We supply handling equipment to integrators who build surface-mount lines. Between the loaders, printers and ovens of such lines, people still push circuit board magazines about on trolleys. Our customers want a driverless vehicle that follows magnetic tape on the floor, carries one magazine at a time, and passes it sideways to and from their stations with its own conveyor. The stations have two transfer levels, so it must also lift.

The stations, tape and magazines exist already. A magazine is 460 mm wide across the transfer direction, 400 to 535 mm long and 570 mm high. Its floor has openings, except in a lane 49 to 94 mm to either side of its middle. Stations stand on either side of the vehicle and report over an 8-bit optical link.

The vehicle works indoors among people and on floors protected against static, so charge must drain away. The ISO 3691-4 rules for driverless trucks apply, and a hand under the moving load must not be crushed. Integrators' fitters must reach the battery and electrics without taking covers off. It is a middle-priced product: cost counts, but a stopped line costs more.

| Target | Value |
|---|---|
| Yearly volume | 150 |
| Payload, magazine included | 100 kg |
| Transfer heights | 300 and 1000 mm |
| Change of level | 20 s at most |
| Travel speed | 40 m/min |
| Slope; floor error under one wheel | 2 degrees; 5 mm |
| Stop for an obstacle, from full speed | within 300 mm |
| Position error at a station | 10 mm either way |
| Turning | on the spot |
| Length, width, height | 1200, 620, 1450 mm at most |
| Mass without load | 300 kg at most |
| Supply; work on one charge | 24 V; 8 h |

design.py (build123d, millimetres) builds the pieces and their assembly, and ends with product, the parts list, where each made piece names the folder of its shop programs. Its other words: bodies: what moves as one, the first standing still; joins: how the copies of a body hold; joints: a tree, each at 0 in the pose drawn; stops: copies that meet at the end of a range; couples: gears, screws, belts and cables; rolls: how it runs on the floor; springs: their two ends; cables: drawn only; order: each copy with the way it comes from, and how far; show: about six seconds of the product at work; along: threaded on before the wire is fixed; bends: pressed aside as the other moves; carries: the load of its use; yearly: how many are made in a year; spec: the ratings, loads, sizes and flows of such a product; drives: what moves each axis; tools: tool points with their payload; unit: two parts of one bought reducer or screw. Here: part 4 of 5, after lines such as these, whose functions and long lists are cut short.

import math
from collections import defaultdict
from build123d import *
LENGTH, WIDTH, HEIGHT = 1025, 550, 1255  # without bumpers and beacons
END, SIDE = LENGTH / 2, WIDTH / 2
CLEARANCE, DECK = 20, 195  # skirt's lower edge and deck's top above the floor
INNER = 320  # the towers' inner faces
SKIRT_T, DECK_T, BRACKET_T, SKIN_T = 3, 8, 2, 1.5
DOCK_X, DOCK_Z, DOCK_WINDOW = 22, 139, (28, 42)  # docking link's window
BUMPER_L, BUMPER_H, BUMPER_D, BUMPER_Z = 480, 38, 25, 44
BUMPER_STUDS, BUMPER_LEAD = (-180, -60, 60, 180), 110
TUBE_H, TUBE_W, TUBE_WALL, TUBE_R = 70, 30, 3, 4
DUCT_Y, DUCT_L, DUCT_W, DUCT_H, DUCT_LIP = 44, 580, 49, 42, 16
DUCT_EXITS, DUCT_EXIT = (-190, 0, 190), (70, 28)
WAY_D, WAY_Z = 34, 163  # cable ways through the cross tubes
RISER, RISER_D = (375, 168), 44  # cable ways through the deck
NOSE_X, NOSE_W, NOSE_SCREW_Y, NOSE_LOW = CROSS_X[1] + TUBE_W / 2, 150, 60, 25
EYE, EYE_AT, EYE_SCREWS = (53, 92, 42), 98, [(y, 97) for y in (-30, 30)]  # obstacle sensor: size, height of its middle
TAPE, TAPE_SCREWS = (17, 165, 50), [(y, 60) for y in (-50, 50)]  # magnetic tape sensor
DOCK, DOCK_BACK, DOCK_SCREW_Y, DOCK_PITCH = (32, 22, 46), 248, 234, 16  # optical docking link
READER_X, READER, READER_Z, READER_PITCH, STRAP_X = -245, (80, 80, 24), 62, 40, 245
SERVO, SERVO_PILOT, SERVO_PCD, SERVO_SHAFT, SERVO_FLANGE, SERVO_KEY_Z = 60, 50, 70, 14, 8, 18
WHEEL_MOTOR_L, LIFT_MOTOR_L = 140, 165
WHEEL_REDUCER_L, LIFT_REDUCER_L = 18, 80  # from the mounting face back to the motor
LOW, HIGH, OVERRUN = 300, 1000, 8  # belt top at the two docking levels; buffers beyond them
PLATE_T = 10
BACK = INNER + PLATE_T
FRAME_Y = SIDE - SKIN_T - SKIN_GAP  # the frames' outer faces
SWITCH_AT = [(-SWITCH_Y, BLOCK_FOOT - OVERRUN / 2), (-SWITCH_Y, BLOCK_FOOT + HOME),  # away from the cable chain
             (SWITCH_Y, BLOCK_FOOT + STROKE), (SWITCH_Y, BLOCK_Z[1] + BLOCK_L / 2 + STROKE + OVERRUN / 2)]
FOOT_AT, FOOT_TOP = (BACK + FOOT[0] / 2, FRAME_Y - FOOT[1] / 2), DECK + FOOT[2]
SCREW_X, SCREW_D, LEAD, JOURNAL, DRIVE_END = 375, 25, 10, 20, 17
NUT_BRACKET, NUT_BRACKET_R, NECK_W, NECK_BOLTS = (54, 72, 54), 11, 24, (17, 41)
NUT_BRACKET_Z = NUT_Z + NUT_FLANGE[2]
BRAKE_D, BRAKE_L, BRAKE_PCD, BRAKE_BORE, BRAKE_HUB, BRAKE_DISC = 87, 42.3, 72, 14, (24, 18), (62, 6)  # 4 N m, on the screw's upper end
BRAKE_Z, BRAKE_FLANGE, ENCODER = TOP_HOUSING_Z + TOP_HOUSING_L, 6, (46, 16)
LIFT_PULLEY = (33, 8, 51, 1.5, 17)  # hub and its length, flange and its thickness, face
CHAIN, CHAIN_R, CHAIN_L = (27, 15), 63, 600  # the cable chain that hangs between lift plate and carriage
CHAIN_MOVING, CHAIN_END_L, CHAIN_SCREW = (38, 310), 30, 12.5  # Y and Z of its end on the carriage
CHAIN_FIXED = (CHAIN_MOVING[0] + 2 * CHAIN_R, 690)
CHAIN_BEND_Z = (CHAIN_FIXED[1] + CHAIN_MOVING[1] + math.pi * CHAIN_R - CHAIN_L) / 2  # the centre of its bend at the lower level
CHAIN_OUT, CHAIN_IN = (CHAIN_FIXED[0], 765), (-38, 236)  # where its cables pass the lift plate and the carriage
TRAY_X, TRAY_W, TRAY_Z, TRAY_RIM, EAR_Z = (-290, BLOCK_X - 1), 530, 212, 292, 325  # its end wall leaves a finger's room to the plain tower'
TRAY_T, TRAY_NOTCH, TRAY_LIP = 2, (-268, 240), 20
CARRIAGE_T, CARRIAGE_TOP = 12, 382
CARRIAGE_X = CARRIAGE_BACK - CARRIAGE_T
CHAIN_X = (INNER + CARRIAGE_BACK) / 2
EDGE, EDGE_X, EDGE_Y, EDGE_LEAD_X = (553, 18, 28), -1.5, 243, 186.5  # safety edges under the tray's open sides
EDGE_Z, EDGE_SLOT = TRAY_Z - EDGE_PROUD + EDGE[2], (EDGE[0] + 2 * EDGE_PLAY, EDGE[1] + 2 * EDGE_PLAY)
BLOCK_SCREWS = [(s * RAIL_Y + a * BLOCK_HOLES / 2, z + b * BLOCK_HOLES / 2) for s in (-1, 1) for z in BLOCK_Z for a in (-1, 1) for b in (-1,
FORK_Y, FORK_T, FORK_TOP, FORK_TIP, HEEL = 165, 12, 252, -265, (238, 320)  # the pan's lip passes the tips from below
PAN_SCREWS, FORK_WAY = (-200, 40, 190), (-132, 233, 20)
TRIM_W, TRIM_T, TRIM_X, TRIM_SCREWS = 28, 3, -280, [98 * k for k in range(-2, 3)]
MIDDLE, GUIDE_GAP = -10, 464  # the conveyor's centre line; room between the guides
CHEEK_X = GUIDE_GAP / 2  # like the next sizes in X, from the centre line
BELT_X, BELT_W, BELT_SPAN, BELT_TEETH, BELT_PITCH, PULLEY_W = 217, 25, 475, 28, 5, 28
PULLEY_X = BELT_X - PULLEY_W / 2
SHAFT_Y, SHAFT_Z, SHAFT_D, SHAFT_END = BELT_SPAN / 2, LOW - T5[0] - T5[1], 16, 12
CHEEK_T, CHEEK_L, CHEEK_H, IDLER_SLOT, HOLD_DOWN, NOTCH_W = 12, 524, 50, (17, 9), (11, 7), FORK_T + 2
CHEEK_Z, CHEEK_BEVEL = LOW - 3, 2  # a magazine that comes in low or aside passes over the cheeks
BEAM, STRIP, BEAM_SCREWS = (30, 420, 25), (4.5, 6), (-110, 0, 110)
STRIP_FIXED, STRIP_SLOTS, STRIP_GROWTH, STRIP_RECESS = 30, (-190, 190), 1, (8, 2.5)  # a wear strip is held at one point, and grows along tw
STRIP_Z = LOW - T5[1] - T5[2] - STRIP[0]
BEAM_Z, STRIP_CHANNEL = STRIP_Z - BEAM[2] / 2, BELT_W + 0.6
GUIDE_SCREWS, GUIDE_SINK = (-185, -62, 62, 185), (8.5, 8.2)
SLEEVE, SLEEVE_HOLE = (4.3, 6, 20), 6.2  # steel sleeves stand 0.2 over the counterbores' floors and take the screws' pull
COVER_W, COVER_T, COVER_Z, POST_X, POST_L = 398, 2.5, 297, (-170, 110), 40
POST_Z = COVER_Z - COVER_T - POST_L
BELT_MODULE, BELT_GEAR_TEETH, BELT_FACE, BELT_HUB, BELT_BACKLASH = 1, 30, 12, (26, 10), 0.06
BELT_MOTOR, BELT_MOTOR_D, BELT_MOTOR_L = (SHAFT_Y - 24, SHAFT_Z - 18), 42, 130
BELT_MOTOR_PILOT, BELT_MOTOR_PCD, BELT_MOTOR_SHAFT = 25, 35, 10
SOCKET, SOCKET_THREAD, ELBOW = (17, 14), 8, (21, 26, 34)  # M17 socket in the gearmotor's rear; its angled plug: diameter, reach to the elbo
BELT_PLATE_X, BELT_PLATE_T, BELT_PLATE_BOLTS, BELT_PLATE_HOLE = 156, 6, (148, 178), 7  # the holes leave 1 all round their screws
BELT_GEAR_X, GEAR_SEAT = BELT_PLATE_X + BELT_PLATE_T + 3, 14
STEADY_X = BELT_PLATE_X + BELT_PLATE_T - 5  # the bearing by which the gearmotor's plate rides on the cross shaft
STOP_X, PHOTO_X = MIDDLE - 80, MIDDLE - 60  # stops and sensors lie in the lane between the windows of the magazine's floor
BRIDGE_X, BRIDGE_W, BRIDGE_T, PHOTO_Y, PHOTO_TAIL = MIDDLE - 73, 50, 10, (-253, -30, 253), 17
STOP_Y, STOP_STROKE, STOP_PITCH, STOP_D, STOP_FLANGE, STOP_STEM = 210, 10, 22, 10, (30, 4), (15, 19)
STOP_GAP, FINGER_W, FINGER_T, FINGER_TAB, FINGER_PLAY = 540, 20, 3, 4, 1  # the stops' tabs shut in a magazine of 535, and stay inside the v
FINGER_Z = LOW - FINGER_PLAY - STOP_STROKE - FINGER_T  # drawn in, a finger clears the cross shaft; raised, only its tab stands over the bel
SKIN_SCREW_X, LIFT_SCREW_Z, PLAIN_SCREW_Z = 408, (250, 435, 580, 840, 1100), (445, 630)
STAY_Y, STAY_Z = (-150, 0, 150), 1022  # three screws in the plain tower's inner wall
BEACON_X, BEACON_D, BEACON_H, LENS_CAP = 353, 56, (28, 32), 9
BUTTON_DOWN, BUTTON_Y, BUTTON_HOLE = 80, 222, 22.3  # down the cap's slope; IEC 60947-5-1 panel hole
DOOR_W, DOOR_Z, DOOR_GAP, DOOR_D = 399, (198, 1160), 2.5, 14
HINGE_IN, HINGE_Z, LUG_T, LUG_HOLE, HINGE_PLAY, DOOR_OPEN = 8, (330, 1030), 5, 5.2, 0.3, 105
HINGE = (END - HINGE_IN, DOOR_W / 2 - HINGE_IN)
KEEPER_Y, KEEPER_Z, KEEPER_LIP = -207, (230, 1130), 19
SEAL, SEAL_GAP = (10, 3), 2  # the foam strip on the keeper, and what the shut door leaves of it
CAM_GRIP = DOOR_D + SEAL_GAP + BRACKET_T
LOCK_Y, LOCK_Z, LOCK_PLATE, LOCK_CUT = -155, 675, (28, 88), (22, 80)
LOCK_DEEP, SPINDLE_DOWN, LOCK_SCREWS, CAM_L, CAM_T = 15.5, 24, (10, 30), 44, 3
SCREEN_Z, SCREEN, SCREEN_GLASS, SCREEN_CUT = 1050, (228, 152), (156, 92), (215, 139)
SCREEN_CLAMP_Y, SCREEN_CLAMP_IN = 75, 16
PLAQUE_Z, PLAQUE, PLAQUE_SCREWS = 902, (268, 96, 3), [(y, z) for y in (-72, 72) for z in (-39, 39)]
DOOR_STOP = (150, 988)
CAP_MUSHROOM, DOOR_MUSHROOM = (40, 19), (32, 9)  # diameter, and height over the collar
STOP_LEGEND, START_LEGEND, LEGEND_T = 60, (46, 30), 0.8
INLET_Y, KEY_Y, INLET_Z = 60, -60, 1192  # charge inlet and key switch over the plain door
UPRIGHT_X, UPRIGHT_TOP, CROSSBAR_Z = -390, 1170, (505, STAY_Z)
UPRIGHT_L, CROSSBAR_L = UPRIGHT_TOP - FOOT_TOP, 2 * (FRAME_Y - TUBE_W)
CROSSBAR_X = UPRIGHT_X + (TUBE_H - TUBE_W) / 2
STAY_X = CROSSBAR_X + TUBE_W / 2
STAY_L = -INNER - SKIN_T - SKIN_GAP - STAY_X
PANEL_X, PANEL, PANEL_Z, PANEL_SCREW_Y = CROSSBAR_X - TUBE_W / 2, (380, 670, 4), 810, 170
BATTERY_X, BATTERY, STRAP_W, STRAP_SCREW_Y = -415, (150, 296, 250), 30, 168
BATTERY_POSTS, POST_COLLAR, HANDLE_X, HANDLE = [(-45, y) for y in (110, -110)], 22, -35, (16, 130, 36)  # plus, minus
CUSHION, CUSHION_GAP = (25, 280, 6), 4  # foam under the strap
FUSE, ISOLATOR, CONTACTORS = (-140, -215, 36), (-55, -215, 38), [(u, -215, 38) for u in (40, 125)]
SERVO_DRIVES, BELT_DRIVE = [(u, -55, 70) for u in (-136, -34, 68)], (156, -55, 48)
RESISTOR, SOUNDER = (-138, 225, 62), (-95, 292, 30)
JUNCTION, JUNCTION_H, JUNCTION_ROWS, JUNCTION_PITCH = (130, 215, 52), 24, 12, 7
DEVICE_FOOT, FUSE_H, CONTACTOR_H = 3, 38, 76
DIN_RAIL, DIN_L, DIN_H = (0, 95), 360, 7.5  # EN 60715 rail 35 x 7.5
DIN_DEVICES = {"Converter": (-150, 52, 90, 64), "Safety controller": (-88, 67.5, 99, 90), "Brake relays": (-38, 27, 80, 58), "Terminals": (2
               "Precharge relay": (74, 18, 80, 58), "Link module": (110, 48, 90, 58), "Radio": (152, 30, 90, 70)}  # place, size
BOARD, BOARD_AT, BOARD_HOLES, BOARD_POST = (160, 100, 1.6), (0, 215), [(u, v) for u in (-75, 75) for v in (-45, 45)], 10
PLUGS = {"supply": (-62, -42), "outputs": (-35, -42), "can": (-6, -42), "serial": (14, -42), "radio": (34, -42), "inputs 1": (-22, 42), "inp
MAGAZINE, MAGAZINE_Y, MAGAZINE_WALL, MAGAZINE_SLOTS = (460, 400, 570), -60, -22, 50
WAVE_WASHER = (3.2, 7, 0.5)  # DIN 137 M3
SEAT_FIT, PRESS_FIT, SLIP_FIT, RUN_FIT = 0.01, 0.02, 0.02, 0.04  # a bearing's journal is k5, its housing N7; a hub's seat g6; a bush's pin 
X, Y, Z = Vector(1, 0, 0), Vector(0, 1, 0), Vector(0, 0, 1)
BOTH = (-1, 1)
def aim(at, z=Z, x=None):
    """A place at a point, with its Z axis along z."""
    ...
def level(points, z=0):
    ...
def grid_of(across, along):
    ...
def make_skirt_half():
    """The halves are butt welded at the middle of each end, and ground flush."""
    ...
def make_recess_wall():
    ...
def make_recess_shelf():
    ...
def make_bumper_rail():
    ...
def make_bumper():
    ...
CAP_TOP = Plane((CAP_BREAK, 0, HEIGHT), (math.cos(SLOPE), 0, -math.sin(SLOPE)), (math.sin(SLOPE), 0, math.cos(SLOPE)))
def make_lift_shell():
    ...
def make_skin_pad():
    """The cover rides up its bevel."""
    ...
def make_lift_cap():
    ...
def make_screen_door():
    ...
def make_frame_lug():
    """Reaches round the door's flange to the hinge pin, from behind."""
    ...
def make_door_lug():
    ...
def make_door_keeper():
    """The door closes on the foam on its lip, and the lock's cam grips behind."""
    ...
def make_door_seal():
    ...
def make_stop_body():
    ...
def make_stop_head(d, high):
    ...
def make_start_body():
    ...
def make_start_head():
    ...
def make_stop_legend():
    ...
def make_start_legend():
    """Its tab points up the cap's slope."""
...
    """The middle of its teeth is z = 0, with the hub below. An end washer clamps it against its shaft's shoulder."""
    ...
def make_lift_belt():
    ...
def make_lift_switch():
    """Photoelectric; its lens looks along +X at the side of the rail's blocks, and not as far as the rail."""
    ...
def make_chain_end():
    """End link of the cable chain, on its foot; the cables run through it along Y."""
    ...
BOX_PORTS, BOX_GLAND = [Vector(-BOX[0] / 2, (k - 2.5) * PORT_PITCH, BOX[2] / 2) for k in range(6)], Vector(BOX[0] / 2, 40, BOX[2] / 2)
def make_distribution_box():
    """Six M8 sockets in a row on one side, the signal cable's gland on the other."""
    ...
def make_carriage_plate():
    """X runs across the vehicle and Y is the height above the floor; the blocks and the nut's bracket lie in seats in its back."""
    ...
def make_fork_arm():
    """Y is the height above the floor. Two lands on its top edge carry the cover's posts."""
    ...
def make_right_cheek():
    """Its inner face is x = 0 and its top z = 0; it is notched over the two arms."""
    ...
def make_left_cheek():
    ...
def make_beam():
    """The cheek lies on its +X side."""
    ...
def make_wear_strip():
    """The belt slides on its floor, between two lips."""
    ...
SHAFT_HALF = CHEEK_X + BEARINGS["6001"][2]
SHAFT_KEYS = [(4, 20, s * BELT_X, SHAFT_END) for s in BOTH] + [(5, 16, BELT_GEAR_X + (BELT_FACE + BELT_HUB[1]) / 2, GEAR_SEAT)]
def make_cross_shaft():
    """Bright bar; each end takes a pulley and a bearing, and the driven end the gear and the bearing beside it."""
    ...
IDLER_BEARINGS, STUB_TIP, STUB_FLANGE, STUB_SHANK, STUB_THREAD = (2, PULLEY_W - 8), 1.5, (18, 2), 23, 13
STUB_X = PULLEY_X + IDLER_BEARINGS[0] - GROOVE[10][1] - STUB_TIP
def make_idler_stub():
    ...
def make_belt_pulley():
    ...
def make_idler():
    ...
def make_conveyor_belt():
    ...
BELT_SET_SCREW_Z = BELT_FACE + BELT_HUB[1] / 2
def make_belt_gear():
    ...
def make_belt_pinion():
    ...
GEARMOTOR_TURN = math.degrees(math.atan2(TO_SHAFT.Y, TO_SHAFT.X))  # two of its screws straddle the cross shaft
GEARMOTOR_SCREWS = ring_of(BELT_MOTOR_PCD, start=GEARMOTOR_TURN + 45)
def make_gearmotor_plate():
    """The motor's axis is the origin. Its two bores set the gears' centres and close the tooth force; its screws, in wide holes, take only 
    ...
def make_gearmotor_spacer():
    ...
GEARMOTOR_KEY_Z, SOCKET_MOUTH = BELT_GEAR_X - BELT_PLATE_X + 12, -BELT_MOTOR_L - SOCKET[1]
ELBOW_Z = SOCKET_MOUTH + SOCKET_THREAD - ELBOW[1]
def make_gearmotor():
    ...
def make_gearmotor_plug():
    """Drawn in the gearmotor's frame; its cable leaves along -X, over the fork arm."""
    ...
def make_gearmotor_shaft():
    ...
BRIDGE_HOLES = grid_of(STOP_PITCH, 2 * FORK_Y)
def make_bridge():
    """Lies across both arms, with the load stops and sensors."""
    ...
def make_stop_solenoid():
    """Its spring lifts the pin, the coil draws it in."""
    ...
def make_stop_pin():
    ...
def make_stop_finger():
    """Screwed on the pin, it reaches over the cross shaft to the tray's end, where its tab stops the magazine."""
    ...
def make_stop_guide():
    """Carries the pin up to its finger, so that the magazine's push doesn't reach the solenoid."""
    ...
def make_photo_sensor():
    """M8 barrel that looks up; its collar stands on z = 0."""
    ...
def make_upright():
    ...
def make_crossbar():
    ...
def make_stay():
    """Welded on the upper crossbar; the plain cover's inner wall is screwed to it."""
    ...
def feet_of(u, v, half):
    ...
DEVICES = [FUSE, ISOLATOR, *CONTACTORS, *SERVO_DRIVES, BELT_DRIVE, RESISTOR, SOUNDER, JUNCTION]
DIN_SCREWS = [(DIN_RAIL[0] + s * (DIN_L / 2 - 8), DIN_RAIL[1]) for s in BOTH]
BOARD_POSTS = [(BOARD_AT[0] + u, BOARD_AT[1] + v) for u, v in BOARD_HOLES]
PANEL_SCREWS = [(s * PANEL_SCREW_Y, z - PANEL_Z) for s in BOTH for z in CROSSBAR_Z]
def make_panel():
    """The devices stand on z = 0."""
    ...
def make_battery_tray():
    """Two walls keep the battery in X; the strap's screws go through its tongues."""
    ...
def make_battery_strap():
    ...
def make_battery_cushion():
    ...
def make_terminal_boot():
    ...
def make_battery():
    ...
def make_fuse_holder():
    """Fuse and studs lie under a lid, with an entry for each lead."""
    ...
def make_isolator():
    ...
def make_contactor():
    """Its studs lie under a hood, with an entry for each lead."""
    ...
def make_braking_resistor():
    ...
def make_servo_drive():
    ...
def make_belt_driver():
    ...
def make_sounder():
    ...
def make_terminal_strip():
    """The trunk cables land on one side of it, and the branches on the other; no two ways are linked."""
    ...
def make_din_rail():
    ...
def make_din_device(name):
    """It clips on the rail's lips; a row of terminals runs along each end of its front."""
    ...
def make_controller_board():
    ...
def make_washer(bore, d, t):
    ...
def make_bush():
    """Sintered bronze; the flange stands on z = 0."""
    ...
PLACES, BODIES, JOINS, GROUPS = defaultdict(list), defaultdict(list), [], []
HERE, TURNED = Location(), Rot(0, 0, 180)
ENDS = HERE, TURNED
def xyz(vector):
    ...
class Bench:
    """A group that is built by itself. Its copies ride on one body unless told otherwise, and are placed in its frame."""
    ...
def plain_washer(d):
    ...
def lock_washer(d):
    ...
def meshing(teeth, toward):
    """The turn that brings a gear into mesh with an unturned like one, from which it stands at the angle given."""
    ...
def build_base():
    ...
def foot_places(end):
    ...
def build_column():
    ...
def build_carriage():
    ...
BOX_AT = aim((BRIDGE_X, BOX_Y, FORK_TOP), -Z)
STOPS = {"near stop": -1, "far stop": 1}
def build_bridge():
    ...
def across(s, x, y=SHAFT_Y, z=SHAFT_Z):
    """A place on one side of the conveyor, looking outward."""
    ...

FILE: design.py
def build_side(s, side):
    """A cheek with its beam, wear strip, idler, belt and the cross shaft's bearing."""
    bench, roller, out = Bench(f"{side} side", "carriage"), f"{side} idler", s * X
    beam = Pos(MIDDLE + s * (CHEEK_X - BEAM[0] / 2), 0, 0) * Rot(0, 0, 90 - 90 * s)
    cheek = bench.fit(f"{side.title()} cheek", [Pos(MIDDLE + s * CHEEK_X, 0, CHEEK_Z)])
    inner, outer = bench.bearing("6001", across(s, CHEEK_X), -out, 20, "cross shaft", None)
    JOINS.append([outer, cheek[0], "press"])
    bench.fit("Beam", [beam * Pos(0, 0, BEAM_Z)], -out)
    bench.screws("Cap screw M5x25", [(MIDDLE + s * (CHEEK_X + CHEEK_T), y, BEAM_Z) for y in BEAM_SCREWS], out)
    bench.fit("Wear strip", [beam * Pos(0, 0, STRIP_Z)])
    floor = STRIP_Z + STRIP[0]
    bench.screws("Sunk screw M3x10", [(beam * Pos(0, STRIP_FIXED, floor)).position], Z)
    bench.screws("Button screw M3x10", [(beam * Pos(0, y, floor - STRIP_RECESS[1])).position for y in STRIP_SLOTS], Z, ("Wave washer M3", WAVE_WASHER[2]))

    idler = Bench(roller, "carriage")
    wheel = idler.fit("Idler", [across(s, PULLEY_X, -SHAFT_Y)], body=roller)
    for x, way in zip(IDLER_BEARINGS, (-out, out)):
        JOINS.append([idler.bearing("6900", across(s, PULLEY_X + x, -SHAFT_Y), way, 20, None, roller)[1], wheel[0], "press"])
    idler.fit("Idler stub", [across(s, STUB_X, -SHAFT_Y)], out)
    idler.fit("Circlip 10", [across(s, PULLEY_X + IDLER_BEARINGS[0] - 1, -SHAFT_Y)], -out, 10)
    bench.mount(idler, -out, 60)
    bench.screws("Nut M8", [(MIDDLE + s * (CHEEK_X + CHEEK_T), -SHAFT_Y, SHAFT_Z)], out, plain_washer(8))
    bench.fit("Conveyor belt", [across(s, BELT_X, 0)], "wound")
    JOINS.append([inner, "Cross shaft-1", "press"])
    return bench


def fit_belt_gear(bench, piece, place, bore, screw, travel, body):
    bench.fit(piece, [place], X, travel, body)
    bench.screws(f"Set screw M4x{screw}", [(place * Pos(0, bore / 2 + screw, BELT_SET_SCREW_Z)).position], Plane(place).y_dir, body=body)


def build_belt_drive():
    drive, face = Bench("belt drive", "carriage"), across(1, BELT_PLATE_X, *BELT_MOTOR)
    turn = meshing(BELT_GEAR_TEETH, GEARMOTOR_TURN + 180)
    drive.fit("Gearmotor plate", [face])
    drive.step([drive.copy("Gearmotor", face, None), drive.copy("Gearmotor shaft", face * turn, "belt pinion")], -X, 40, {})
    drive.screws("Button screw M4x12", [(face * Pos(u, v, BELT_PLATE_T)).position for u, v in GEARMOTOR_SCREWS], X)
    drive.key(3, 16, face * turn, GEARMOTOR_KEY_Z, BELT_MOTOR_SHAFT, "belt pinion")
    fit_belt_gear(drive, "Belt pinion", across(1, BELT_GEAR_X, *BELT_MOTOR) * turn, BELT_MOTOR_SHAFT - SLIP_FIT, 8, 30, "belt pinion")
    return drive


def build_conveyor():
    conveyor, shaft = Bench("conveyor", "cross shaft"), across(1, -SHAFT_HALF)
    (bar,) = conveyor.fit("Cross shaft", [shaft])
    conveyor.mount(build_belt_drive(), X, 220)
    JOINS.append([conveyor.bearing("6802", across(1, STEADY_X), X, 90, None, "carriage")[0], bar, "press"])
    for width, length, x, d in SHAFT_KEYS[::-1]:
        conveyor.key(width, length, shaft, SHAFT_HALF + x, d)
        if d == GEAR_SEAT:
            fit_belt_gear(conveyor, "Belt gear", across(1, BELT_GEAR_X), GEAR_SEAT - SLIP_FIT, 5, 90, None)
    for s, side in zip((1, -1), ("right", "left")):
        conveyor.fit("Belt pulley", [across(s, PULLEY_X)], s * X, 50)
        conveyor.mount(build_side(s, side), s * X, 60)
    conveyor.fit("Gearmotor spacer", [across(1, BELT_PLATE_X + BELT_PLATE_T, y, BEAM_Z) for y in BELT_PLATE_BOLTS], Z, 40, "carriage")
    # the plate takes its place from the shaft, which already runs in both cheeks; these two screws are tightened last, once the cheeks are fast on the arms
    conveyor.screws("Cap screw M5x55", [(MIDDLE + BELT_PLATE_X, y, BEAM_Z) for y in BELT_PLATE_BOLTS], -X, ("Large washer M5", 1), "carriage")
    return conveyor


def fit_tray(vehicle):
    tray = Bench("tray", "carriage")
    tray.steps = vehicle.steps
    tray.mount(build_carriage(), -X, 80)
    tray.screws("Cap screw M6x20", [(CARRIAGE_X, y, z) for y, z in BLOCK_SCREWS], -X, plain_washer(6))
    tray.screws("Cap screw M10x35", [(CARRIAGE_X, 0, NUT_BRACKET_Z + z) for z in NECK_BOLTS], -X, plain_washer(10))
    tray.mount(build_bridge(), Z, 120)
    tray.screws("Cap screw M4x20", [(BRIDGE_X + x, y, FORK_TOP + BRIDGE_T) for x, y in BRIDGE_HOLES], Z)
    tray.mount(build_conveyor(), Z, 150)
    tray.screws("Cap screw M6x50", [(MIDDLE + x, y, CHEEK_Z - HOLD_DOWN[1]) for x, y in grid_of(2 * CHEEK_X + CHEEK_T, 2 * FORK_Y)], Z)
    tray.fit("Gearmotor plug", PLACES["Gearmotor"], [X * -20, Z * 80])
    for name, s in STOPS.items():
        tray.fit("Stop finger", [Pos(STOP_X, s * STOP_Y, FINGER_Z) * Rot(0, 0, 90 - 90 * s)], body=name)
        tray.screws("Sunk screw M4x12", [(STOP_X, s * STOP_Y, FINGER_Z + FINGER_T)], Z, body=name)
    posts = [(x, s * FORK_Y) for x in POST_X for s in BOTH]
    tray.fit("Standoff M3x40", [Pos(x, y, POST_Z) for x, y in posts], Z, 50)
    tray.fit("Tray cover", [Pos(0, 0, COVER_Z)])
    tray.screws("Sunk screw M3x8", level(posts, COVER_Z), Z)
    tray.fit("Guide", [Pos(MIDDLE, 0, CHEEK_Z) * end * Pos(CHEEK_X, 0) for end in ENDS])
    tray.screws("Cap screw M4x30", [(MIDDLE + s * (CHEEK_X + CHEEK_T / 2), y, CHEEK_Z) for s in BOTH for y in GUIDE_SCREWS], Z, ("Guide sleeve", SLEEVE[2]), deep=15)
    tray.fit("Tray trim", [Pos(TRIM_X, 0, EAR_Z)])
    tray.screws("Button screw M4x12", [(TRIM_X, y, EAR_Z + TRIM_T) for y in TRIM_SCREWS], Z)


def build_plain_frame():
    frame = Bench("plain frame")
    uprights = []
    for foot, s in zip(foot_places(TURNED), (1, -1)):
        if not uprights:
            uprights += frame.fit("Upright", [Pos(UPRIGHT_X, s * (FRAME_Y - TUBE_W / 2), FOOT_TOP + UPRIGHT_L / 2)])
            bars = frame.fit("Crossbar", [aim((CROSSBAR_X, 0, z), Y, Z) for z in CROSSBAR_Z], -Y, weld=uprights)
        else:
            uprights += frame.fit("Upright", [Pos(UPRIGHT_X, s * (FRAME_Y - TUBE_W / 2), FOOT_TOP + UPRIGHT_L / 2)], -Y, weld=bars)
        frame.fit("Foot", [foot], -Z, weld=uprights[-1:])
    for y in STAY_Y:
        stay = frame.fit("Stay", [aim((STAY_X, y, STAY_Z), X)], X, weld=bars[1:])
        frame.fit("Skin pad", [aim((STAY_X + STAY_L, y, STAY_Z), X)], X, 10, glue=stay)
    for upright, bar, s, height in zip(uprights, bars, (1, -1), CROSSBAR_Z):
        frame.rivet_nuts(4, [(-SKIN_SCREW_X, s * FRAME_Y, z) for z in PLAIN_SCREW_Z], s * Y, upright)
        frame.fit("Skin pad", [aim((-SKIN_SCREW_X, s * FRAME_Y, z), s * Y) for z in PLAIN_SCREW_Z], s * Y, 10, glue=[upright])
        frame.rivet_nuts(5, [(PANEL_X, y, height) for y in (-PANEL_SCREW_Y, PANEL_SCREW_Y)], -X, bar)
    return frame


PANEL_AT = aim((PANEL_X - PANEL[2], 0, PANEL_Z), -X, -Y)


def build_panel():
    panel = Bench("electrical panel", frame=PANEL_AT)
    panel.fit("Panel")
    for piece, (u, v, _) in zip(["Fuse holder", "Isolator", *["Contactor"] * 2, *["Servo drive"] * 3, "Belt driver", "Braking resistor", "Sounder", "Terminal strip"], DEVICES):
        panel.fit(piece, [Pos(u, v)])
    panel.screws("Cap screw M4x10", level([p for device in DEVICES for p in feet_of(*device)], DEVICE_FOOT), Z, lock_washer(4))
    rail = panel.fit("DIN rail", [Pos(*DIN_RAIL)])
    panel.screws("Button screw M4x8", level(DIN_SCREWS, 1), Z, lock_washer(4))
    for piece, (u, *_) in DIN_DEVICES.items():
        panel.fit(piece, [Pos(DIN_RAIL[0] + u, DIN_RAIL[1])], clamp=rail)
    panel.fit("Standoff M3x10", [Pos(u, v) for u, v in BOARD_POSTS])
    panel.fit("Controller board", [Pos(*BOARD_AT, BOARD_POST)])
    panel.screws("Button screw M3x6", level(BOARD_POSTS, BOARD_POST + BOARD[2]), Z)
    return panel


def fit_button(bench, pieces, place, contacts=None, legend=None):
    """A panel device, the plate under it, its ring nut and its contacts."""
    out, seat = Plane(place).z_dir, place * Pos(0, 0, LEGEND_T if legend else 0)
    if legend:
        bench.fit(legend, [place], out, 10)
    bench.unit(dict.fromkeys(pieces), seat, out, 35)
    bench.fit("Button nut", [place * Pos(0, 0, -SKIN_T)], -out, 35)
    if contacts:
        bench.fit(contacts, [seat], -out, 15)


FACE = lambda y, z: aim((END, y, z), X)  # on a door, looking out


def build_door(kind, end):
    door, lock = Bench(f"{kind} door", f"{kind} door", end), FACE(LOCK_Y, LOCK_Z)
    pan = door.fit(f"{kind.title()} door", [Pos(END, 0, 0)])
    door.fit("Door lug", [Pos(*HINGE, z + LUG_T) for z in HINGE_Z], -X, weld=pan)
    spindle = lock * Pos(0, -SPINDLE_DOWN)
    door.step([door.copy("Lock", lock, None), door.copy("Lock flap", lock, None), door.copy("Lock plug", spindle, f"{kind} lock")], X, 40, {})
    door.fit("Lock clamp", [lock], -X)
    door.screws("Button screw M4x8", [(END - LOCK_DEEP - SKIN_T, LOCK_Y, LOCK_Z + v) for v in LOCK_SCREWS], -X, lock_washer(4))
    if kind == "screen":
        door.unit({"Screen": None, "Screen glass": None}, FACE(0, SCREEN_Z), X, 50)
        for s in BOTH:
            hooks = [FACE(u, SCREEN_Z + s * (SCREEN_CUT[1] - 1) / 2) * Pos(0, 0, -SCREEN_CLAMP_IN) * Rot(0, 0, 90 - 90 * s) for u in (-SCREEN_CLAMP_Y, SCREEN_CLAMP_Y)]
            door.fit("Screen clamp", hooks, s * Z, 10)
            door.screws("Cap screw M4x20", [(hook * Pos(0, 5.5, SCREEN_CLAMP_IN - SKIN_T - 20)).position for hook in hooks], -X)
        plaque = door.fit("Plaque", [FACE(0, PLAQUE_Z)], X)
        door.screws("Button screw M3x10", [(END + PLAQUE[2], y, PLAQUE_Z + z) for y, z in PLAQUE_SCREWS], X)
        door.screws("Lock nut M3", [(END - SKIN_T, y, PLAQUE_Z + z) for y, z in PLAQUE_SCREWS], -X)
        door.fit("Antenna", [FACE(0, PLAQUE_Z)], -X, glue=plaque)
        fit_button(door, ("Door stop button", "Door stop mushroom"), FACE(*DOOR_STOP), "Door stop contacts")
    return door


CAP_BUTTONS = [Location(CAP_TOP) * Pos(BUTTON_DOWN, s * BUTTON_Y) for s in (1, -1)]  # stop, start


def build_cover(kind, door, end):
    cover = Bench(f"{kind} cover", frame=end)
    wall = cover.fit(f"{kind.title()} shell")
    cover.fit(f"{kind.title()} cap", weld=wall)
    cover.fit("Frame lug", [Pos(*HINGE, z) for z in HINGE_Z], -X, weld=wall)
    keeper = cover.fit("Door keeper", [Pos(END, KEEPER_Y, KEEPER_Z[0])], -X, weld=wall)
    cover.fit("Door seal", [Pos(END - DOOR_D - SEAL_GAP, SEAL[0] / 4 - DOOR_W / 2, KEEPER_Z[0])], X, 10, glue=keeper)
    fit_button(cover, ("Stop button", "Stop mushroom"), CAP_BUTTONS[0], "Stop contacts", "Stop legend")
    fit_button(cover, ("Start button", "Start lens"), CAP_BUTTONS[1], "Start contacts", "Start legend")
    fit_button(cover, ("Beacon", "Beacon lens"), Pos(BEACON_X, 0, HEIGHT) * end.inverse())
    if kind == "plain":
        fit_button(cover, ("Charge inlet",), FACE(INLET_Y, INLET_Z))
        fit_button(cover, ("Key switch",), FACE(KEY_Y, INLET_Z), "Key contacts")
    cover.mount(build_door(door, end), X, 70)
    pins = [z - HINGE_PLAY - 2.75 for z in HINGE_Z]
    cover.fit("Hinge pin", [Pos(*HINGE, z) for z in pins], [Z * 16, X * -70, Z * -HINGE_Z[1]])
    cover.fit("E-clip", [Pos(*HINGE, z + 2.02) for z in pins], -X, 12)
    cam = FACE(LOCK_Y, LOCK_Z - SPINDLE_DOWN) * Pos(0, 0, -CAM_GRIP - CAM_T)
    cover.fit("Lock cam", [cam], -X, 10, f"{door} lock")
    cover.screws("Button screw M4x8", [cam.position], -X, ("Large washer M4", 1), f"{door} lock")
    return cover


BATTERY_AT = Pos(BATTERY_X, 0, DECK + SKIN_T)


def build_vehicle():
    vehicle = Bench("vehicle")
    vehicle.mount(build_base(), Z, 0)
    vehicle.mount(build_column(), Z, 60)
    vehicle.screws("Cap screw M8x20", level(FOOT_HOLES, FOOT_TOP), Z, plain_washer(8))
    fit_tray(vehicle)
    vehicle.mount(build_plain_frame(), Z, 60)
    vehicle.screws("Cap screw M8x20", [(-x, y, FOOT_TOP) for x, y in FOOT_HOLES], Z, plain_washer(8))
    vehicle.mount(build_panel(), -X, 150)
    vehicle.screws("Cap screw M5x16", [(PANEL_AT * Pos(u, v)).position for u, v in PANEL_SCREWS], -X, ("Large washer M5", 1))
    vehicle.fit("Battery tray", [Pos(BATTERY_X, 0, DECK)])
    battery = vehicle.fit("Battery", [BATTERY_AT], [Z * 16, X * -200])
    vehicle.fit("Terminal boot", [BATTERY_AT * Pos(x, y, BATTERY[2]) for x, y in BATTERY_POSTS], press=battery)
    strap = Bench("battery strap", frame=BATTERY_AT)
    band = strap.fit("Battery strap")
    strap.fit("Battery cushion", [Pos(0, 0, BATTERY[2] + CUSHION_GAP)], -Z, glue=band)
    vehicle.mount(strap, [Z * 45, X * -150], 0)
    vehicle.screws("Button screw M6x12", level(STRAP_HOLES, DECK + SKIN_T + BRACKET_T), Z, plain_washer(6), over=lock_washer(6))
    for kind, door, end, way, travel, heights, length in (("lift", "screen", HERE, X, 220, LIFT_SCREW_Z, 10), ("plain", "plain", TURNED, Z, 1000, PLAIN_SCREW_Z, 16)):
        vehicle.mount(build_cover(kind, door, end), way, travel)
        for s in BOTH:
            vehicle.screws(f"Button screw M4x{length}", [(end * Pos(SKIN_SCREW_X, 0, z)).position + s * SIDE * Y for z in heights], s * Y, plain_washer(4))
    vehicle.screws("Button screw M4x12", [(-INNER, y, STAY_Z) for y in STAY_Y], X, plain_washer(4))
    vehicle.unit({"Magazine frame": "magazine", "Magazine walls": "magazine"}, Pos(MIDDLE, MAGAZINE_Y, LOW), Z, 60)
    return vehicle


STEPS = build_vehicle().steps


# ================================================================ cables
RED, BLACK, ORANGE, GREY = "#b0241c rubber", "black rubber", "#d9731a rubber", "#6c7074 rubber"
POWER, SIGNAL, FRONT, REAR = 1, -1, 1, -1  # the two ducts; the lift's end and the battery's
RUN_W = 80  # how far in front of the panel its cables run


def cable(d, finish, *route):
    """A cable through corner points, rounded to three diameters, and along axes. A body's name holds for the points after it."""
    body, corners, guided = "base", [], {}
    for item in route:
        if isinstance(item, str):
            body = item
        elif isinstance(item, Axis):
            guided[len(corners)] = item.direction
            corners.append((body, item.position))
        else:
            corners.append((body, Vector(item)))
    legs = [b[1] - a[1] for a, b in zip(corners, corners[1:])]
    through = [(*corners[0], legs[0])]
    for k, (body, at) in enumerate(corners[1:-1]):
        before, after = legs[k], legs[k + 1]
        if k + 1 in guided:
            through.append((body, at, guided[k + 1]))
            continue
        if corners[k][0] != body or corners[k + 2][0] != body:  # a free loop starts or ends here
            through.append((body, at, after if corners[k][0] != body else before))
            continue
        room = min(before.length * (0.9 if k == 0 else 0.49), after.length * (0.9 if k == len(legs) - 2 else 0.49))
        reach = max(min(3.3 * d * math.tan(math.radians(before.get_angle(after) / 2)), room), 1)
        through += [(body, at - before.normalized() * reach, before), (body, at + after.normalized() * reach, after)]
    through.append((*corners[-1], legs[-1]))
    return {"d": d, "finish": finish, "through": [[body, xyz(at), xyz(way.normalized())] for body, at, way in through]}


def spot(place, x=0, y=0, z=0):
    return (place * Pos(x, y, z)).position


def lane(k, count, r):
    """One place of a ring in a bundle."""
    return r * math.cos(2 * math.pi * k / count), r * math.sin(2 * math.pi * k / count)


def hop(start, *rest, w=RUN_W):
    """From one terminal of the panel to another, or across to a place on the panel."""
    return [spot(PANEL_AT, *start), *[spot(PANEL_AT, *p[:2], w) for p in (start, *rest)], *[spot(PANEL_AT, *p) for p in rest[-1:] if len(p) == 3]]


def in_duct(x, duct, at):
    return Vector(x, duct * (DUCT_Y + at[0]), WAY_Z + at[1])


def riser(end, duct, at):
    """From a duct through the cross tube and up through the deck."""
    x, y = end * (RISER[0] - at[0]), duct * (RISER[1] - at[1])
    return [in_duct(x, duct, at), (x, y, WAY_Z + at[1]), (x, y, 280)]


def from_panel(terminal, duct, at, w=RUN_W):
    """From a terminal to the panel's edge, down beside the battery and into a duct."""
    edge = -duct * (PANEL[0] / 2 + 25 - at[1])
    return [*hop(terminal, (edge, terminal[1]), w=w + at[0] / 2), spot(PANEL_AT, edge, -400, w + at[0] / 2), *riser(REAR, duct, at)[::-1]]


def drive_terminal(device, row, u, w=50):
    return device[0] + u, device[1] + row * (device[2] - 17), w


def rail_terminal(name, row, u):
    at, _, high, deep = DIN_DEVICES[name]
    return DIN_RAIL[0] + at + u, DIN_RAIL[1] + row * (high / 2 - 7), DIN_H + deep - 12


def plug(name, u=0):
    """The floor of a socket on the board."""
    return BOARD_AT[0] + PLUGS[name][0] + u, BOARD_AT[1] + PLUGS[name][1], BOARD_POST + BOARD[2] + 3


def strip_way(row, side):
    return 8 * side, (row - (JUNCTION_ROWS - 1) / 2) * JUNCTION_PITCH, JUNCTION_H


def junction(row, side):
    """On the panel's terminal strip; side 1 takes the trunks, side -1 the panel's wiring."""
    u, v, w = strip_way(row, side)
    return JUNCTION[0] + u, JUNCTION[1] + v, w


def bus(u, row=-1):
    return rail_terminal("Terminals", row, u)


def safety(u, row):
    return rail_terminal("Safety controller", row, u)


def brakes(u, row):
    return rail_terminal("Brake relays", row, u)


def behind(button):
    """Up to a cap button's contacts."""
    return [spot(button, z=-100), spot(button, z=LEGEND_T - 46)]


def power_cables():
    """From the battery through fuse, isolator and both contactors to the drives; the precharge; the charge inlet; the logic's supply."""
    fuse_in, fuse_out = ((FUSE[0], FUSE[1] + s * 18, FUSE_H - 4) for s in BOTH)
    first_in, first_out, second_in, second_out = ((u + s * 13, v, CONTACTOR_H - 4) for u, v, _ in CONTACTORS for s in BOTH)
    isolator_in, isolator_out = ((ISOLATOR[0] + s * 20, ISOLATOR[1] + 22, 42) for s in BOTH)
    plus, minus = (Vector(BATTERY_X + x, y, DECK + SKIN_T + BATTERY[2] + 18) for x, y in BATTERY_POSTS)
    inlet = Vector(INLET_DEEP - END, -INLET_Y, INLET_Z)
    cables = [
        cable(7, RED, plus, plus + Z * 50, *hop(fuse_in, w=72)[::-1]),
        cable(7, BLACK, minus, minus + Z * 60, *hop(bus(38), (82, -150), w=100)[::-1]),
        cable(7, RED, *hop(fuse_out, isolator_in, w=72)),
        cable(7, RED, *hop(isolator_out, first_in, w=100)),
        cable(7, RED, *hop(first_out, second_in, w=100)),
        cable(7, RED, *hop(second_out, bus(24), w=108)),
        cable(7, RED, *hop(isolator_out, bus(17), w=92)),  # to the fuses of logic, brakes and charge inlet
        cable(8, ORANGE, *hop(bus(31, 1), (INLET_Y, 300), w=98), inlet + X * 55 - Z * 55, inlet + X * 55, inlet),
        cable(4, RED, *hop(bus(17, 1), (bus(17)[0], 152), (-160, 152), rail_terminal("Converter", 1, -21), w=78)),
        cable(4, BLACK, *hop(bus(-38), (-50, 24), (-125, 24), rail_terminal("Converter", -1, 0), w=70)),
        cable(5, GREY, *hop(rail_terminal("Converter", 1, 14), (-125, 172), plug("supply"), w=78)),
        cable(4, GREY, *hop(rail_terminal("Converter", 1, -14), safety(-17, 1), w=106)),
        cable(5, ORANGE, *hop(bus(10, 1), brakes(7, 1), w=78)),  # the brakes' supply, both poles
        cable(4, GREY, *hop(rail_terminal("Converter", 1, 0), (-125, 160), (70, 160), rail_terminal("Link module", 1, -17), w=84)),
        cable(6, ORANGE, *hop(bus(10), (80, 22), drive_terminal(BELT_DRIVE, 1, -12, 36), w=70)),
        cable(5, ORANGE, *hop(drive_terminal(SERVO_DRIVES[0], 1, -29), (-184, 40), (-184, 150), (RESISTOR[0], RESISTOR[1] - 48, 20), w=70)),
    ]
    for k, drive in enumerate(SERVO_DRIVES):
        cables.append(cable(8, ORANGE, *hop(bus(14 * k - 31), (bus(14 * k - 31)[0], 32 - 9 * k), drive_terminal(drive, 1, -22))))
    for s, stud in zip(BOTH, (second_in, second_out)):  # across the second contactor only
        cables.append(cable(4, RED, *hop(stud, rail_terminal("Precharge relay", -1, 3.5 * s), w=116)))
    logic = [rail_terminal("Converter", -1, 14), *[drive_terminal(drive, 1, 12) for drive in SERVO_DRIVES], drive_terminal(BELT_DRIVE, 1, 19, 36)]
    cables += [cable(4, GREY, *hop(a, b, w=90)) for a, b in zip(logic, logic[1:])]  # the drives' logic, from one to the next
    return cables


def safety_cables():
    """What the safety controller reads and switches on the panel, and the key switch."""
    key, inlet = Vector(46 - END, -KEY_Y, INLET_Z), Vector(INLET_DEEP - END, 6 - INLET_Y, INLET_Z)
    cables = [cable(6, GREY, *hop(junction(3, -1), (-20, 160), safety(3, 1), w=110)),  # stop buttons, reset and the tray's edges
              cable(4, GREY, *hop(safety(17, 1), brakes(0, 1), w=106)),
              cable(4, GREY, *hop(safety(10, 1), (-40, 150), plug("can", -3.5), w=106)),
              cable(4, GREY, *hop(safety(28, 1), plug("inputs 2", 7), w=116)),  # the obstacle sensors' far zones
              cable(4, GREY, *hop(safety(24, 1), (0, 152), rail_terminal("Precharge relay", 1, 0), w=102)),  # coil and mirror contact
              cable(4, GREY, *hop(safety(28, -1), drive_terminal(BELT_DRIVE, 1, -4, 36), w=112)),  # safe torque off
              cable(4, GREY, *hop(safety(-3, 1), (20, 290), w=104), inlet + X * 45 - Z * 55, inlet + X * 45, inlet)]  # the inlet's pilot loop
    for k, terminal in enumerate((safety(-10, 1), brakes(-7, 1))):
        cables.append(cable(4, GREY, *hop(terminal, (-KEY_Y, 300), w=104), key + X * 35 - Z * 55, key + X * 35 + Y * (6 * k - 3), key + Y * (6 * k - 3)))
    for k, (u, v, _) in enumerate(CONTACTORS):  # coil and mirror contact
        cables.append(cable(5, GREY, *hop(safety(3 + 7 * k, -1), (u, v + 21, 58), w=108)))
    for k, drive in enumerate(SERVO_DRIVES):  # safe torque off; the brake cores of the motor's cable
        cables.append(cable(4, GREY, *hop(safety(7 * k - 17, -1), drive_terminal(drive, 1, -10), w=104)))
        cables.append(cable(4, GREY, *hop(brakes(7 * k - 7, -1), (7 * k - 54, 20), (drive[0] + 44, -10), drive_terminal(drive, -1, 0), w=74)))
    return cables

def control_cables():
    cables = [
        cable(4, GREY, *hop(rail_terminal("Radio", 1, 7), (100, 160), plug("radio"), w=90)),
        cable(4, GREY, *hop(plug("outputs", 8), (SOUNDER[0], SOUNDER[1] - 14, 26), w=45)),
        cable(4, GREY, *hop(plug("can"), (50, 155), rail_terminal("Link module", 1, 3), w=76)),
        cable(4, GREY, *hop(rail_terminal("Link module", -1, -17), drive_terminal(BELT_DRIVE, 1, 12, 36), w=76)),
        cable(4, GREY, *hop(drive_terminal(BELT_DRIVE, 1, 2, 36), drive_terminal(SERVO_DRIVES[2], 1, 24), w=66)),
        cable(7, GREY, *hop(junction(11, -1), (90, 305), (-22, 305), plug("inputs 1"), w=50)),
        cable(6, GREY, *hop(junction(9, -1), plug("inputs 2"), w=42)),
        cable(5, GREY, *hop(junction(7, -1), plug("outputs", -3.5), w=52)),
        cable(4, GREY, *hop(junction(5, -1), plug("serial", -3.5), w=46)),
    ]
    for a, b in zip(SERVO_DRIVES, SERVO_DRIVES[1:]):
        cables.append(cable(4, GREY, *hop(drive_terminal(a, 1, 24), drive_terminal(b, 1, 0), w=66)))
    for k, place in enumerate(CAP_BUTTONS):
        cables.append(cable(5, GREY, *hop(junction(11 - k, 1), (JUNCTION[0], 295), w=55 + 10 * k), *behind(TURNED * place)))
    over = UPRIGHT_TOP + 20
    cables.append(cable(4, GREY, *hop(plug("outputs"), (0, over - PANEL_Z), w=40), (-BEACON_X, 0, over), (-BEACON_X, 0, HEIGHT - 14)))
    return cables


def motor_cables():
    cables = []
    for k, (drive, body, back) in enumerate(zip(SERVO_DRIVES, ("base", "left arm", "right arm"), PLACES["Lift motor"] + PLACES["Wheel motor"])):
        sockets = servo_sockets(WHEEL_MOTOR_L if k else LIFT_MOTOR_L)
        for j, (d, finish, socket) in enumerate(zip((8, 6), (ORANGE, "#2f7a45 rubber"), sockets)):
            at, tip = lane((0, 3, 1, 2, 4, 5)[2 * k + j], 6, 11.5), socket + X * 10
            start, end = from_panel(drive_terminal(drive, -1, 30 * j - 15), POWER, at), spot(back, *tip)
            if k == 0:
                way = riser(FRONT, POWER, at)
                cables.append(cable(d, finish, *start, *way, (way[-1][0], RISER[1] + 12 * j + 4, end.Z), end))
            else:
                mouth = in_duct(DUCT_EXITS[-1] + (22, 4)[k - 1] - 8 * j, POWER, at)
                cables.append(cable(d, finish, *start, mouth, (mouth.X, mouth.Y, 108), body, spot(back, *(tip + X * 8)), end))
    for terminal, duct, at, lead, x in ((brakes(-7, -1), POWER, (0, -4.5), BRAKE_LEADS[0], 448), (safety(23, -1), SIGNAL, lane(5, 9, 10), BRAKE_LEADS[1], 456)):
        end = Vector(SCREW_X + 6, 0, BRAKE_Z) + lead  # the screw's brake and encoder
        cables.append(cable(4, GREY, *from_panel(terminal, duct, at, 102), *riser(FRONT, duct, at), (x, duct * RISER[1], 560), (x, 0, 760), (x, 0, end.Z), end))
    return cables


def floor_cables():
    """Bumpers and sensors at both ends, the docking links and the card reader."""
    cables, back = [], NOSE_X + BRACKET_T
    leads = [(safety(17, -1), [(back + 25, EYE[1] / 2 + 10, EYE_AT - 8), (back + 25, 96, EYE_AT - 8)]),
             (plug("can", 3), [(back + TAPE[0] / 2, TAPE[1] / 2 + 10, NOSE_LOW + TAPE[2] - 12), (back + TAPE[0] / 2, 114, NOSE_LOW + TAPE[2] - 12)]),
             (safety(12, -1), [(END, BUMPER_LEAD, BUMPER_Z), (END - 45, BUMPER_LEAD, BUMPER_Z)]),
             (rail_terminal("Link module", -1, 10), [(DOCK_X + DOCK[0] / 2 + 8, DOCK_BACK + DOCK[1] / 2, DOCK_Z + 14), (297, DOCK_BACK + DOCK[1] / 2, DOCK_Z + 14), (297, 122, 100)])]
    for k, (terminal, lead) in enumerate(leads):
        for end, frame, w in zip((FRONT, REAR), ENDS, ((98, 110), (88, 88), (102, 105), (90, 90))[k]):
            at = lane(k + (4.5 if end == REAR else 0), 9, 10 if end == FRONT else 13)
            way = from_panel((terminal[0] + 1.5 * end, *terminal[1:]), SIGNAL, at, w)
            x, z = RISER[0] - at[0], 104 - 6 * k
            tail = [spot(frame, *p) for p in [(x, 96 + 6 * k, z), *lead[::-1]]]
            if end == FRONT:
                cables.append(cable(5, GREY, *way, in_duct(x, SIGNAL, at), (x, -DUCT_Y - at[0], z), *tail))
            else:
                cables.append(cable(5, GREY, *way[:-1], (-x, -96 - 6 * k, way[-2][2]), *tail))
    at = lane(6, 9, 10)
    mouth, reader = in_duct(-172, SIGNAL, at), Vector(READER_X + READER[0] / 2 + 10, 0, READER_Z - READER[2] / 2)
    cables.append(cable(5, GREY, *from_panel(plug("serial", 3), SIGNAL, at, 60), mouth, (mouth.X, mouth.Y, 90), reader + X * 23, reader))
    return cables


def tower_cables():
    """The trunk to the lift tower's terminal strip, its branches, and the antenna's lead."""
    strip, front = PLACES["Terminal strip"][0], 440  # between the screw and the door
    way = lambda row, side: spot(strip, *strip_way(row, side))
    out = lambda row, by: [way(row, -1), way(row, -1) + X * by]
    trunk = way(6, 1)
    cables = [cable(10, BLACK, *from_panel(junction(7, 1), SIGNAL, (0, 0), 62), *riser(FRONT, SIGNAL, (0, 0)), (front, -RISER[1], 600), (front, -RISER[1], trunk.Z),
                    (front, trunk.Y, trunk.Z), trunk)]
    for k, ((y, z), row) in enumerate(zip(SWITCH_AT, (11, 10, 4, 3))):
        start, clear = out(row, 6 * k + 4 if y > 0 else 58)
        x = clear.X if y > 0 else BACK + 22 - 7 * k
        over = [] if y > 0 else [(clear.X, y / 2, clear.Z), (x, y, clear.Z - 90)]  # the lower two pass in front of the nut
        cables.append(cable(4, GREY, start, clear, *over, (x, y, z), (INNER, y, z)))
    for k, place in enumerate(CAP_BUTTONS):
        cables.append(cable(5, GREY, *out(1 + k, 40), (front - 10, 190 - 50 * k, 1090), *behind(place)))
    over = BRAKE_Z + BRAKE_L + ENCODER[1] + 12
    cables.append(cable(4, GREY, *out(0, 20), (BEACON_X, 138, over), (BEACON_X, 0, over), (BEACON_X, 0, HEIGHT - 14)))
    at = lane(7, 9, 10)
    antenna = [*from_panel(rail_terminal("Radio", 1, -7), SIGNAL, at, 92), *riser(FRONT, SIGNAL, at), (front + 10, -RISER[1], 600), (front + 10, -RISER[1], 880), (front + 10, 150, 880)]
    for k, (d, lead, tip) in enumerate(((5, out(5, 45), Vector(END - 46, *DOOR_STOP)), (5, out(7, 45), Vector(END - 38, 45, SCREEN_Z - 42)), (3, antenna, Vector(END - 8, 35, PLAQUE_Z)))):
        x, y = END - 30, HINGE[1] - 45 - 8 * k  # each hangs in a loop at the door's hinge
        cables.append(cable(d, GREY, *lead, (x - 15 - 8 * k, HINGE[1] + 25, 830), (x - 15 - 8 * k, HINGE[1] + 25, 760),
                            "screen door", (x, y, 760), (x, y, 830), (tip.X - 26, tip.Y, tip.Z - 45), tip - X * 26, tip))
    return cables


def chain_bend(x):
    """Round the chain's bend and up to its end on the carriage."""
    return [Axis((x, CHAIN_FIXED[0], CHAIN_BEND_Z), -Z), Axis((x, CHAIN_FIXED[0] - CHAIN_R, CHAIN_BEND_Z - CHAIN_R), -Y), Axis((x, CHAIN_MOVING[0], CHAIN_BEND_Z), Z),
            "carriage", (x, *CHAIN_MOVING)]


def through_chain(aside, over, under):
    """From behind the lift plate through the cable chain, over the nut's bracket and into the tray. aside: its place in the chain; over, under: in the two bushes."""
    x, crest = CHAIN_X + aside, NUT_BRACKET_Z + NUT_BRACKET[2] + 10
    return [(x, CHAIN_OUT[0], CHAIN_OUT[1] + over), *chain_bend(x), (x, CHAIN_MOVING[0], crest), (x, CHAIN_IN[0], crest), (x, CHAIN_IN[0], CHAIN_IN[1] + under)]


def tray_cables():
    """Three cables for continuous flexing share the chain: the gearmotor's, the box's and the safety edges'."""
    gland, ports = spot(BOX_AT, *(BOX_GLAND + X * 8)), [spot(BOX_AT, *(p - X * 4)) for p in BOX_PORTS]
    motor, (way_x, way_z, _), (in_y, in_z) = spot(PLACES["Gearmotor plug"][0], -ELBOW[2], 0, ELBOW_Z), FORK_WAY, CHAIN_IN
    neck = lambda a, b: Vector(EDGE_X + a * EDGE_LEAD_X, b * EDGE_Y, EDGE_Z + 2 * TRAY_T)
    clear = FORK_TOP + 10  # over the arms

    def up_signal_side(terminal, at, w, x, over):
        z = CHAIN_OUT[1] + over
        return [*from_panel(terminal, SIGNAL, at, w), *riser(FRONT, SIGNAL, at), (x, -RISER[1], 600), (x, -RISER[1], z), (x, CHAIN_OUT[0], z)]

    cables = [
        cable(20, BLACK, (CHAIN_X, *CHAIN_FIXED), *chain_bend(CHAIN_X)),
        cable(8, ORANGE, *from_panel(drive_terminal(BELT_DRIVE, -1, -10, 36), POWER, (0, 3), 90), *riser(FRONT, POWER, (0, 3)), (RISER[0] - 28, CHAIN_OUT[0], 400),
              (RISER[0] - 28, CHAIN_OUT[0], 520), (RISER[0], CHAIN_OUT[0], 640), (RISER[0], CHAIN_OUT[0], CHAIN_OUT[1] - 2), *through_chain(6.5, -2, -7),
              (180, in_y, in_z - 7), (motor.X, in_y, motor.Z), motor),
        cable(7, BLACK, *up_signal_side(junction(2, 1), lane(8, 9, 10), 74, 428, 6), *through_chain(-1.5, 6, 1), (180, in_y, in_z + 1), (80, gland.Y, gland.Z), gland),
        cable(4, BLACK, *up_signal_side(junction(0, 1), lane(4, 9, 10), 50, 420, 12), *through_chain(-7.5, 12, 7), (180, in_y, in_z + 7),
              (neck(1, -1).X, -120, clear), neck(1, -1) + Z * (clear - neck(1, -1).Z), neck(1, -1)),
        cable(4, BLACK, "carriage", neck(-1, -1), *[neck(-1, s) + Z * (clear - neck(-1, s).Z) for s in BOTH], neck(-1, 1)),  # the far edge ends in a resistor
    ]

    def branch(port, s, dx, dz, *rest):
        x = way_x + dx
        through = [(x, s * (FORK_Y - 30), way_z + dz)] if s else []
        return cable(4, GREY, "carriage", ports[port], (x, ports[port].Y, ports[port].Z), *through, *rest)

    tail, low = FORK_TOP + BRIDGE_T - PHOTO_TAIL, way_z - 1.5  # over the safety edges' channels
    for s, (stop, photo) in ((1, (0, 1)), (-1, (4, 3))):
        y = s * PHOTO_Y[-1]
        cables.append(branch(stop, s, 4, 3, (way_x + 4, s * STOP_Y, way_z + 3), (STOP_X - 15, s * STOP_Y, way_z + 3)))
        cables.append(branch(photo, s, -3, low - way_z, (way_x - 3, y, low), (PHOTO_X, y, low), (PHOTO_X, y, tail)))
    low -= 4  # under the box
    cables.append(branch(5, 0, 10, 0, (way_x + 10, PHOTO_Y[1], low), (PHOTO_X, PHOTO_Y[1], low), (PHOTO_X, PHOTO_Y[1], tail)))
    return cables


CABLES = power_cables() + safety_cables() + control_cables() + motor_cables() + floor_cables() + tower_cables() + tray_cables()


def copies(name, piece):
    return [place * piece for place in PLACES[name]]


if __name__ == "__main__":
    assembly = Compound(children=[
        *copies("Deck", make_deck()),  # Deck
        *copies("Cross tube", make_cross_tube()),  # Cross tube
        *copies("Long tube", make_long_tube()),  # Long tube
        *copies("Castor pad", make_castor_pad()),  # Castor pad
        *copies("Skirt half", make_skirt_half()),  # Skirt half
        *copies("Recess shelf", make_recess_shelf()),  # Recess shelf
        *copies("Recess wall", make_recess_wall()),  # Recess wall
        *copies("Deck bush", make_cable_bush(RISER_D, 2, DECK_T)),  # Deck bush
        *copies("Tube bush", make_cable_bush(WAY_D, 1, TUBE_W)),  # Tube bush
        *copies("Duct", make_duct()),  # Duct
        *copies("Reader bracket", make_reader_bracket()),  # Reader bracket
        *copies("Card reader", make_card_reader()),  # Card reader
        *copies("Earth strap", make_earth_strap()),  # Earth strap
        *copies("Bumper rail", make_bumper_rail()),  # Bumper rail
        *copies("Bumper", make_bumper()),  # Bumper
        *copies("Nose bracket", make_nose_bracket()),  # Nose bracket
        *copies("Obstacle sensor", make_obstacle_sensor()),  # Obstacle sensor
        *copies("Tape sensor", make_tape_sensor()),  # Tape sensor
        *copies("Dock bracket", make_dock_bracket()),  # Dock bracket
        *copies("Docking link", make_docking_link()),  # Docking link
        *copies("Castor plate", make_castor_plate()),  # Castor plate
        *copies("Castor fork", make_castor_fork()),  # Castor fork
        *copies("Castor wheel", make_castor_wheel()),  # Castor wheel
        *copies("Swing arm", make_swing_arm()),  # Swing arm
        *copies("Pivot boss", make_pivot_boss()),  # Pivot boss
        *copies("Spring seat", make_spring_seat()),  # Spring seat
        *copies("Bush", make_bush()),  # Bush
        *copies("Wheel reducer", make_wheel_reducer()),  # Wheel reducer
        *copies("Wheel reducer input", make_reducer_input(WHEEL_REDUCER_L)),  # Wheel reducer input
        *copies("Wheel reducer output", make_wheel_reducer_output()),  # Wheel reducer output
        *copies("Wheel motor", make_servo(WHEEL_MOTOR_L)),  # Wheel motor
        *copies("Wheel motor shaft", make_servo_shaft(WHEEL_MOTOR_L)),  # Wheel motor shaft
        *copies("Wheel centre", make_wheel_centre()),  # Wheel centre
        *copies("Wheel tread", make_wheel_tread()),  # Wheel tread
        *copies("Hanger plate", make_hanger_plate()),  # Hanger plate
        *copies("Hanger", make_hanger()),  # Hanger
        *copies("Guide rod", make_guide_rod()),  # Guide rod
        *copies("Spring", make_spring()),  # Spring
        *copies("Pivot pin", make_pivot_pin()),  # Pivot pin
        *copies("Lift plate", make_lift_plate()),  # Lift plate
        *copies("Foot", make_foot()),  # Foot
        *copies("Gusset", make_gusset()),  # Gusset
        *copies("Drive shelf", make_drive_shelf()),  # Drive shelf
        *copies("Brush tape", make_brush_tape()),  # Brush tape
        *copies("Brush strip", make_brush_strip()),  # Brush strip
        *copies("Rail", make_rail()),  # Rail
        *copies("Rail block", make_rail_block()),  # Rail block
        *copies("Lift switch", make_lift_switch()),  # Lift switch
        *copies("Plate bush", make_cable_bush(WAY_D, 2, PLATE_T)),  # Plate bush
        *copies("Carriage bush", make_cable_bush(WAY_D, 2, CARRIAGE_T)),  # Carriage bush
        *copies("Chain end", make_chain_end()),  # Chain end
        *copies("Distribution box", make_distribution_box()),  # Distribution box
        *copies("Bearing housing", make_bearing_housing()),  # Bearing housing
        *copies("Bearing cap", make_bearing_cap()),  # Bearing cap
        *copies("Buffer", make_buffer()),  # Buffer
        *copies("Top housing", make_top_housing()),  # Top housing
        *copies("Ball screw", make_ball_screw()),  # Ball screw
        *copies("Ball nut", make_ball_nut()),  # Ball nut
        *copies("Nut bracket", make_nut_bracket()),  # Nut bracket
        *copies("Screw spacer", make_screw_spacer()),  # Screw spacer
        *copies("Bearing nut", make_bearing_nut()),  # Bearing nut
        *copies("Screw pulley", make_lift_pulley(DRIVE_END, LIFT_PULLEY[1])),  # Screw pulley
        *copies("Screw brake", make_screw_brake()),  # Screw brake
        *copies("Screw brake rotor", make_screw_brake_rotor()),  # Screw brake rotor
        *copies("Motor plate", make_motor_plate()),  # Motor plate
        *copies("Lift reducer", make_lift_reducer()),  # Lift reducer
        *copies("Lift reducer input", make_reducer_input(LIFT_REDUCER_L)),  # Lift reducer input
        *copies("Lift reducer output", make_lift_reducer_output()),  # Lift reducer output
        *copies("Lift motor", make_servo(LIFT_MOTOR_L)),  # Lift motor
        *copies("Lift motor shaft", make_servo_shaft(LIFT_MOTOR_L)),  # Lift motor shaft
        *copies("Motor pulley", make_lift_pulley(SERVO_SHAFT, MOTOR_HUB_L)),  # Motor pulley
        *copies("Lift belt", make_lift_belt()),  # Lift belt
        *copies("Carriage plate", make_carriage_plate()),  # Carriage plate
        *copies("Fork arm", make_fork_arm()),  # Fork arm
        *copies("Tray pan", make_tray_pan()),  # Tray pan
        *copies("Edge channel", make_edge_channel()),  # Edge channel
        *copies("Safety edge", make_safety_edge()),  # Safety edge
        *copies("Bridge", make_bridge()),  # Bridge
        *copies("Stop solenoid", make_stop_solenoid()),  # Stop solenoid
        *copies("Stop pin", make_stop_pin()),  # Stop pin
        *copies("Stop guide", make_stop_guide()),  # Stop guide
        *copies("Stop finger", make_stop_finger()),  # Stop finger
        *copies("Photo sensor", make_photo_sensor()),  # Photo sensor
        *copies("Cross shaft", make_cross_shaft()),  # Cross shaft
        *copies("Belt gear", make_belt_gear()),  # Belt gear
        *copies("Belt pulley", make_belt_pulley()),  # Belt pulley
        *copies("Right cheek", make_right_cheek()),  # Right cheek
        *copies("Beam", make_beam()),  # Beam
        *copies("Wear strip", make_wear_strip()),  # Wear strip
        *copies("Idler", make_idler()),  # Idler
        *copies("Idler stub", make_idler_stub()),  # Idler stub
        *copies("Conveyor belt", make_conveyor_belt()),  # Conveyor belt
        *copies("Left cheek", make_left_cheek()),  # Left cheek
        *copies("Gearmotor plate", make_gearmotor_plate()),  # Gearmotor plate
        *copies("Gearmotor", make_gearmotor()),  # Gearmotor
        *copies("Gearmotor shaft", make_gearmotor_shaft()),  # Gearmotor shaft
        *copies("Gearmotor plug", make_gearmotor_plug()),  # Gearmotor plug
        *copies("Belt pinion", make_belt_pinion()),  # Belt pinion
        *copies("Gearmotor spacer", make_gearmotor_spacer()),  # Gearmotor spacer
        *copies("Tray cover", make_tray_cover()),  # Tray cover
        *copies("Guide", make_guide()),  # Guide
        *copies("Guide sleeve", make_washer(*SLEEVE)),  # Guide sleeve
        *copies("Tray trim", make_tray_trim()),  # Tray trim
        *copies("Upright", make_upright()),  # Upright
        *copies("Crossbar", make_crossbar()),  # Crossbar
        *copies("Stay", make_stay()),  # Stay
        *copies("Skin pad", make_skin_pad()),  # Skin pad
        *copies("Battery tray", make_battery_tray()),  # Battery tray
        *copies("Battery", make_battery()),  # Battery
        *copies("Terminal boot", make_terminal_boot()),  # Terminal boot
        *copies("Battery strap", make_battery_strap()),  # Battery strap
        *copies("Battery cushion", make_battery_cushion()),  # Battery cushion
        *copies("Panel", make_panel()),  # Panel
        *copies("Fuse holder", make_fuse_holder()),  # Fuse holder
        *copies("Isolator", make_isolator()),  # Isolator
        *copies("Contactor", make_contactor()),  # Contactor
        *copies("Braking resistor", make_braking_resistor()),  # Braking resistor
        *copies("Servo drive", make_servo_drive()),  # Servo drive
        *copies("Belt driver", make_belt_driver()),  # Belt driver
        *copies("Sounder", make_sounder()),  # Sounder
        *copies("Terminal strip", make_terminal_strip()),  # Terminal strip
        *copies("DIN rail", make_din_rail()),  # DIN rail
        *copies("Converter", make_din_device("Converter")),  # Converter
        *copies("Safety controller", make_din_device("Safety controller")),  # Safety controller
        *copies("Brake relays", make_din_device("Brake relays")),  # Brake relays
        *copies("Precharge relay", make_din_device("Precharge relay")),  # Precharge relay
        *copies("Link module", make_din_device("Link module")),  # Link module
        *copies("Terminals", make_din_device("Terminals")),  # Terminals
        *copies("Radio", make_din_device("Radio")),  # Radio
        *copies("Controller board", make_controller_board()),  # Controller board
        *copies("Lift shell", make_lift_shell()),  # Lift shell
        *copies("Lift cap", make_lift_cap()),  # Lift cap
        *copies("Frame lug", make_frame_lug()),  # Frame lug
        *copies("Door keeper", make_door_keeper()),  # Door keeper
        *copies("Door seal", make_door_seal()),  # Door seal
        *copies("Stop button", make_stop_body()),  # Stop button
        *copies("Stop mushroom", make_stop_head(*CAP_MUSHROOM)),  # Stop mushroom
        *copies("Button nut", make_button_nut()),  # Button nut
        *copies("Stop contacts", make_contact_block()),  # Stop contacts
        *copies("Stop legend", make_stop_legend()),  # Stop legend
        *copies("Start button", make_start_body()),  # Start button
        *copies("Start lens", make_start_head()),  # Start lens
        *copies("Start contacts", make_contact_block()),  # Start contacts
        *copies("Start legend", make_start_legend()),  # Start legend
        *copies("Beacon", make_beacon_base()),  # Beacon
        *copies("Beacon lens", make_beacon_lens()),  # Beacon lens
        *copies("Screen door", make_screen_door()),  # Screen door
        *copies("Door lug", make_door_lug()),  # Door lug
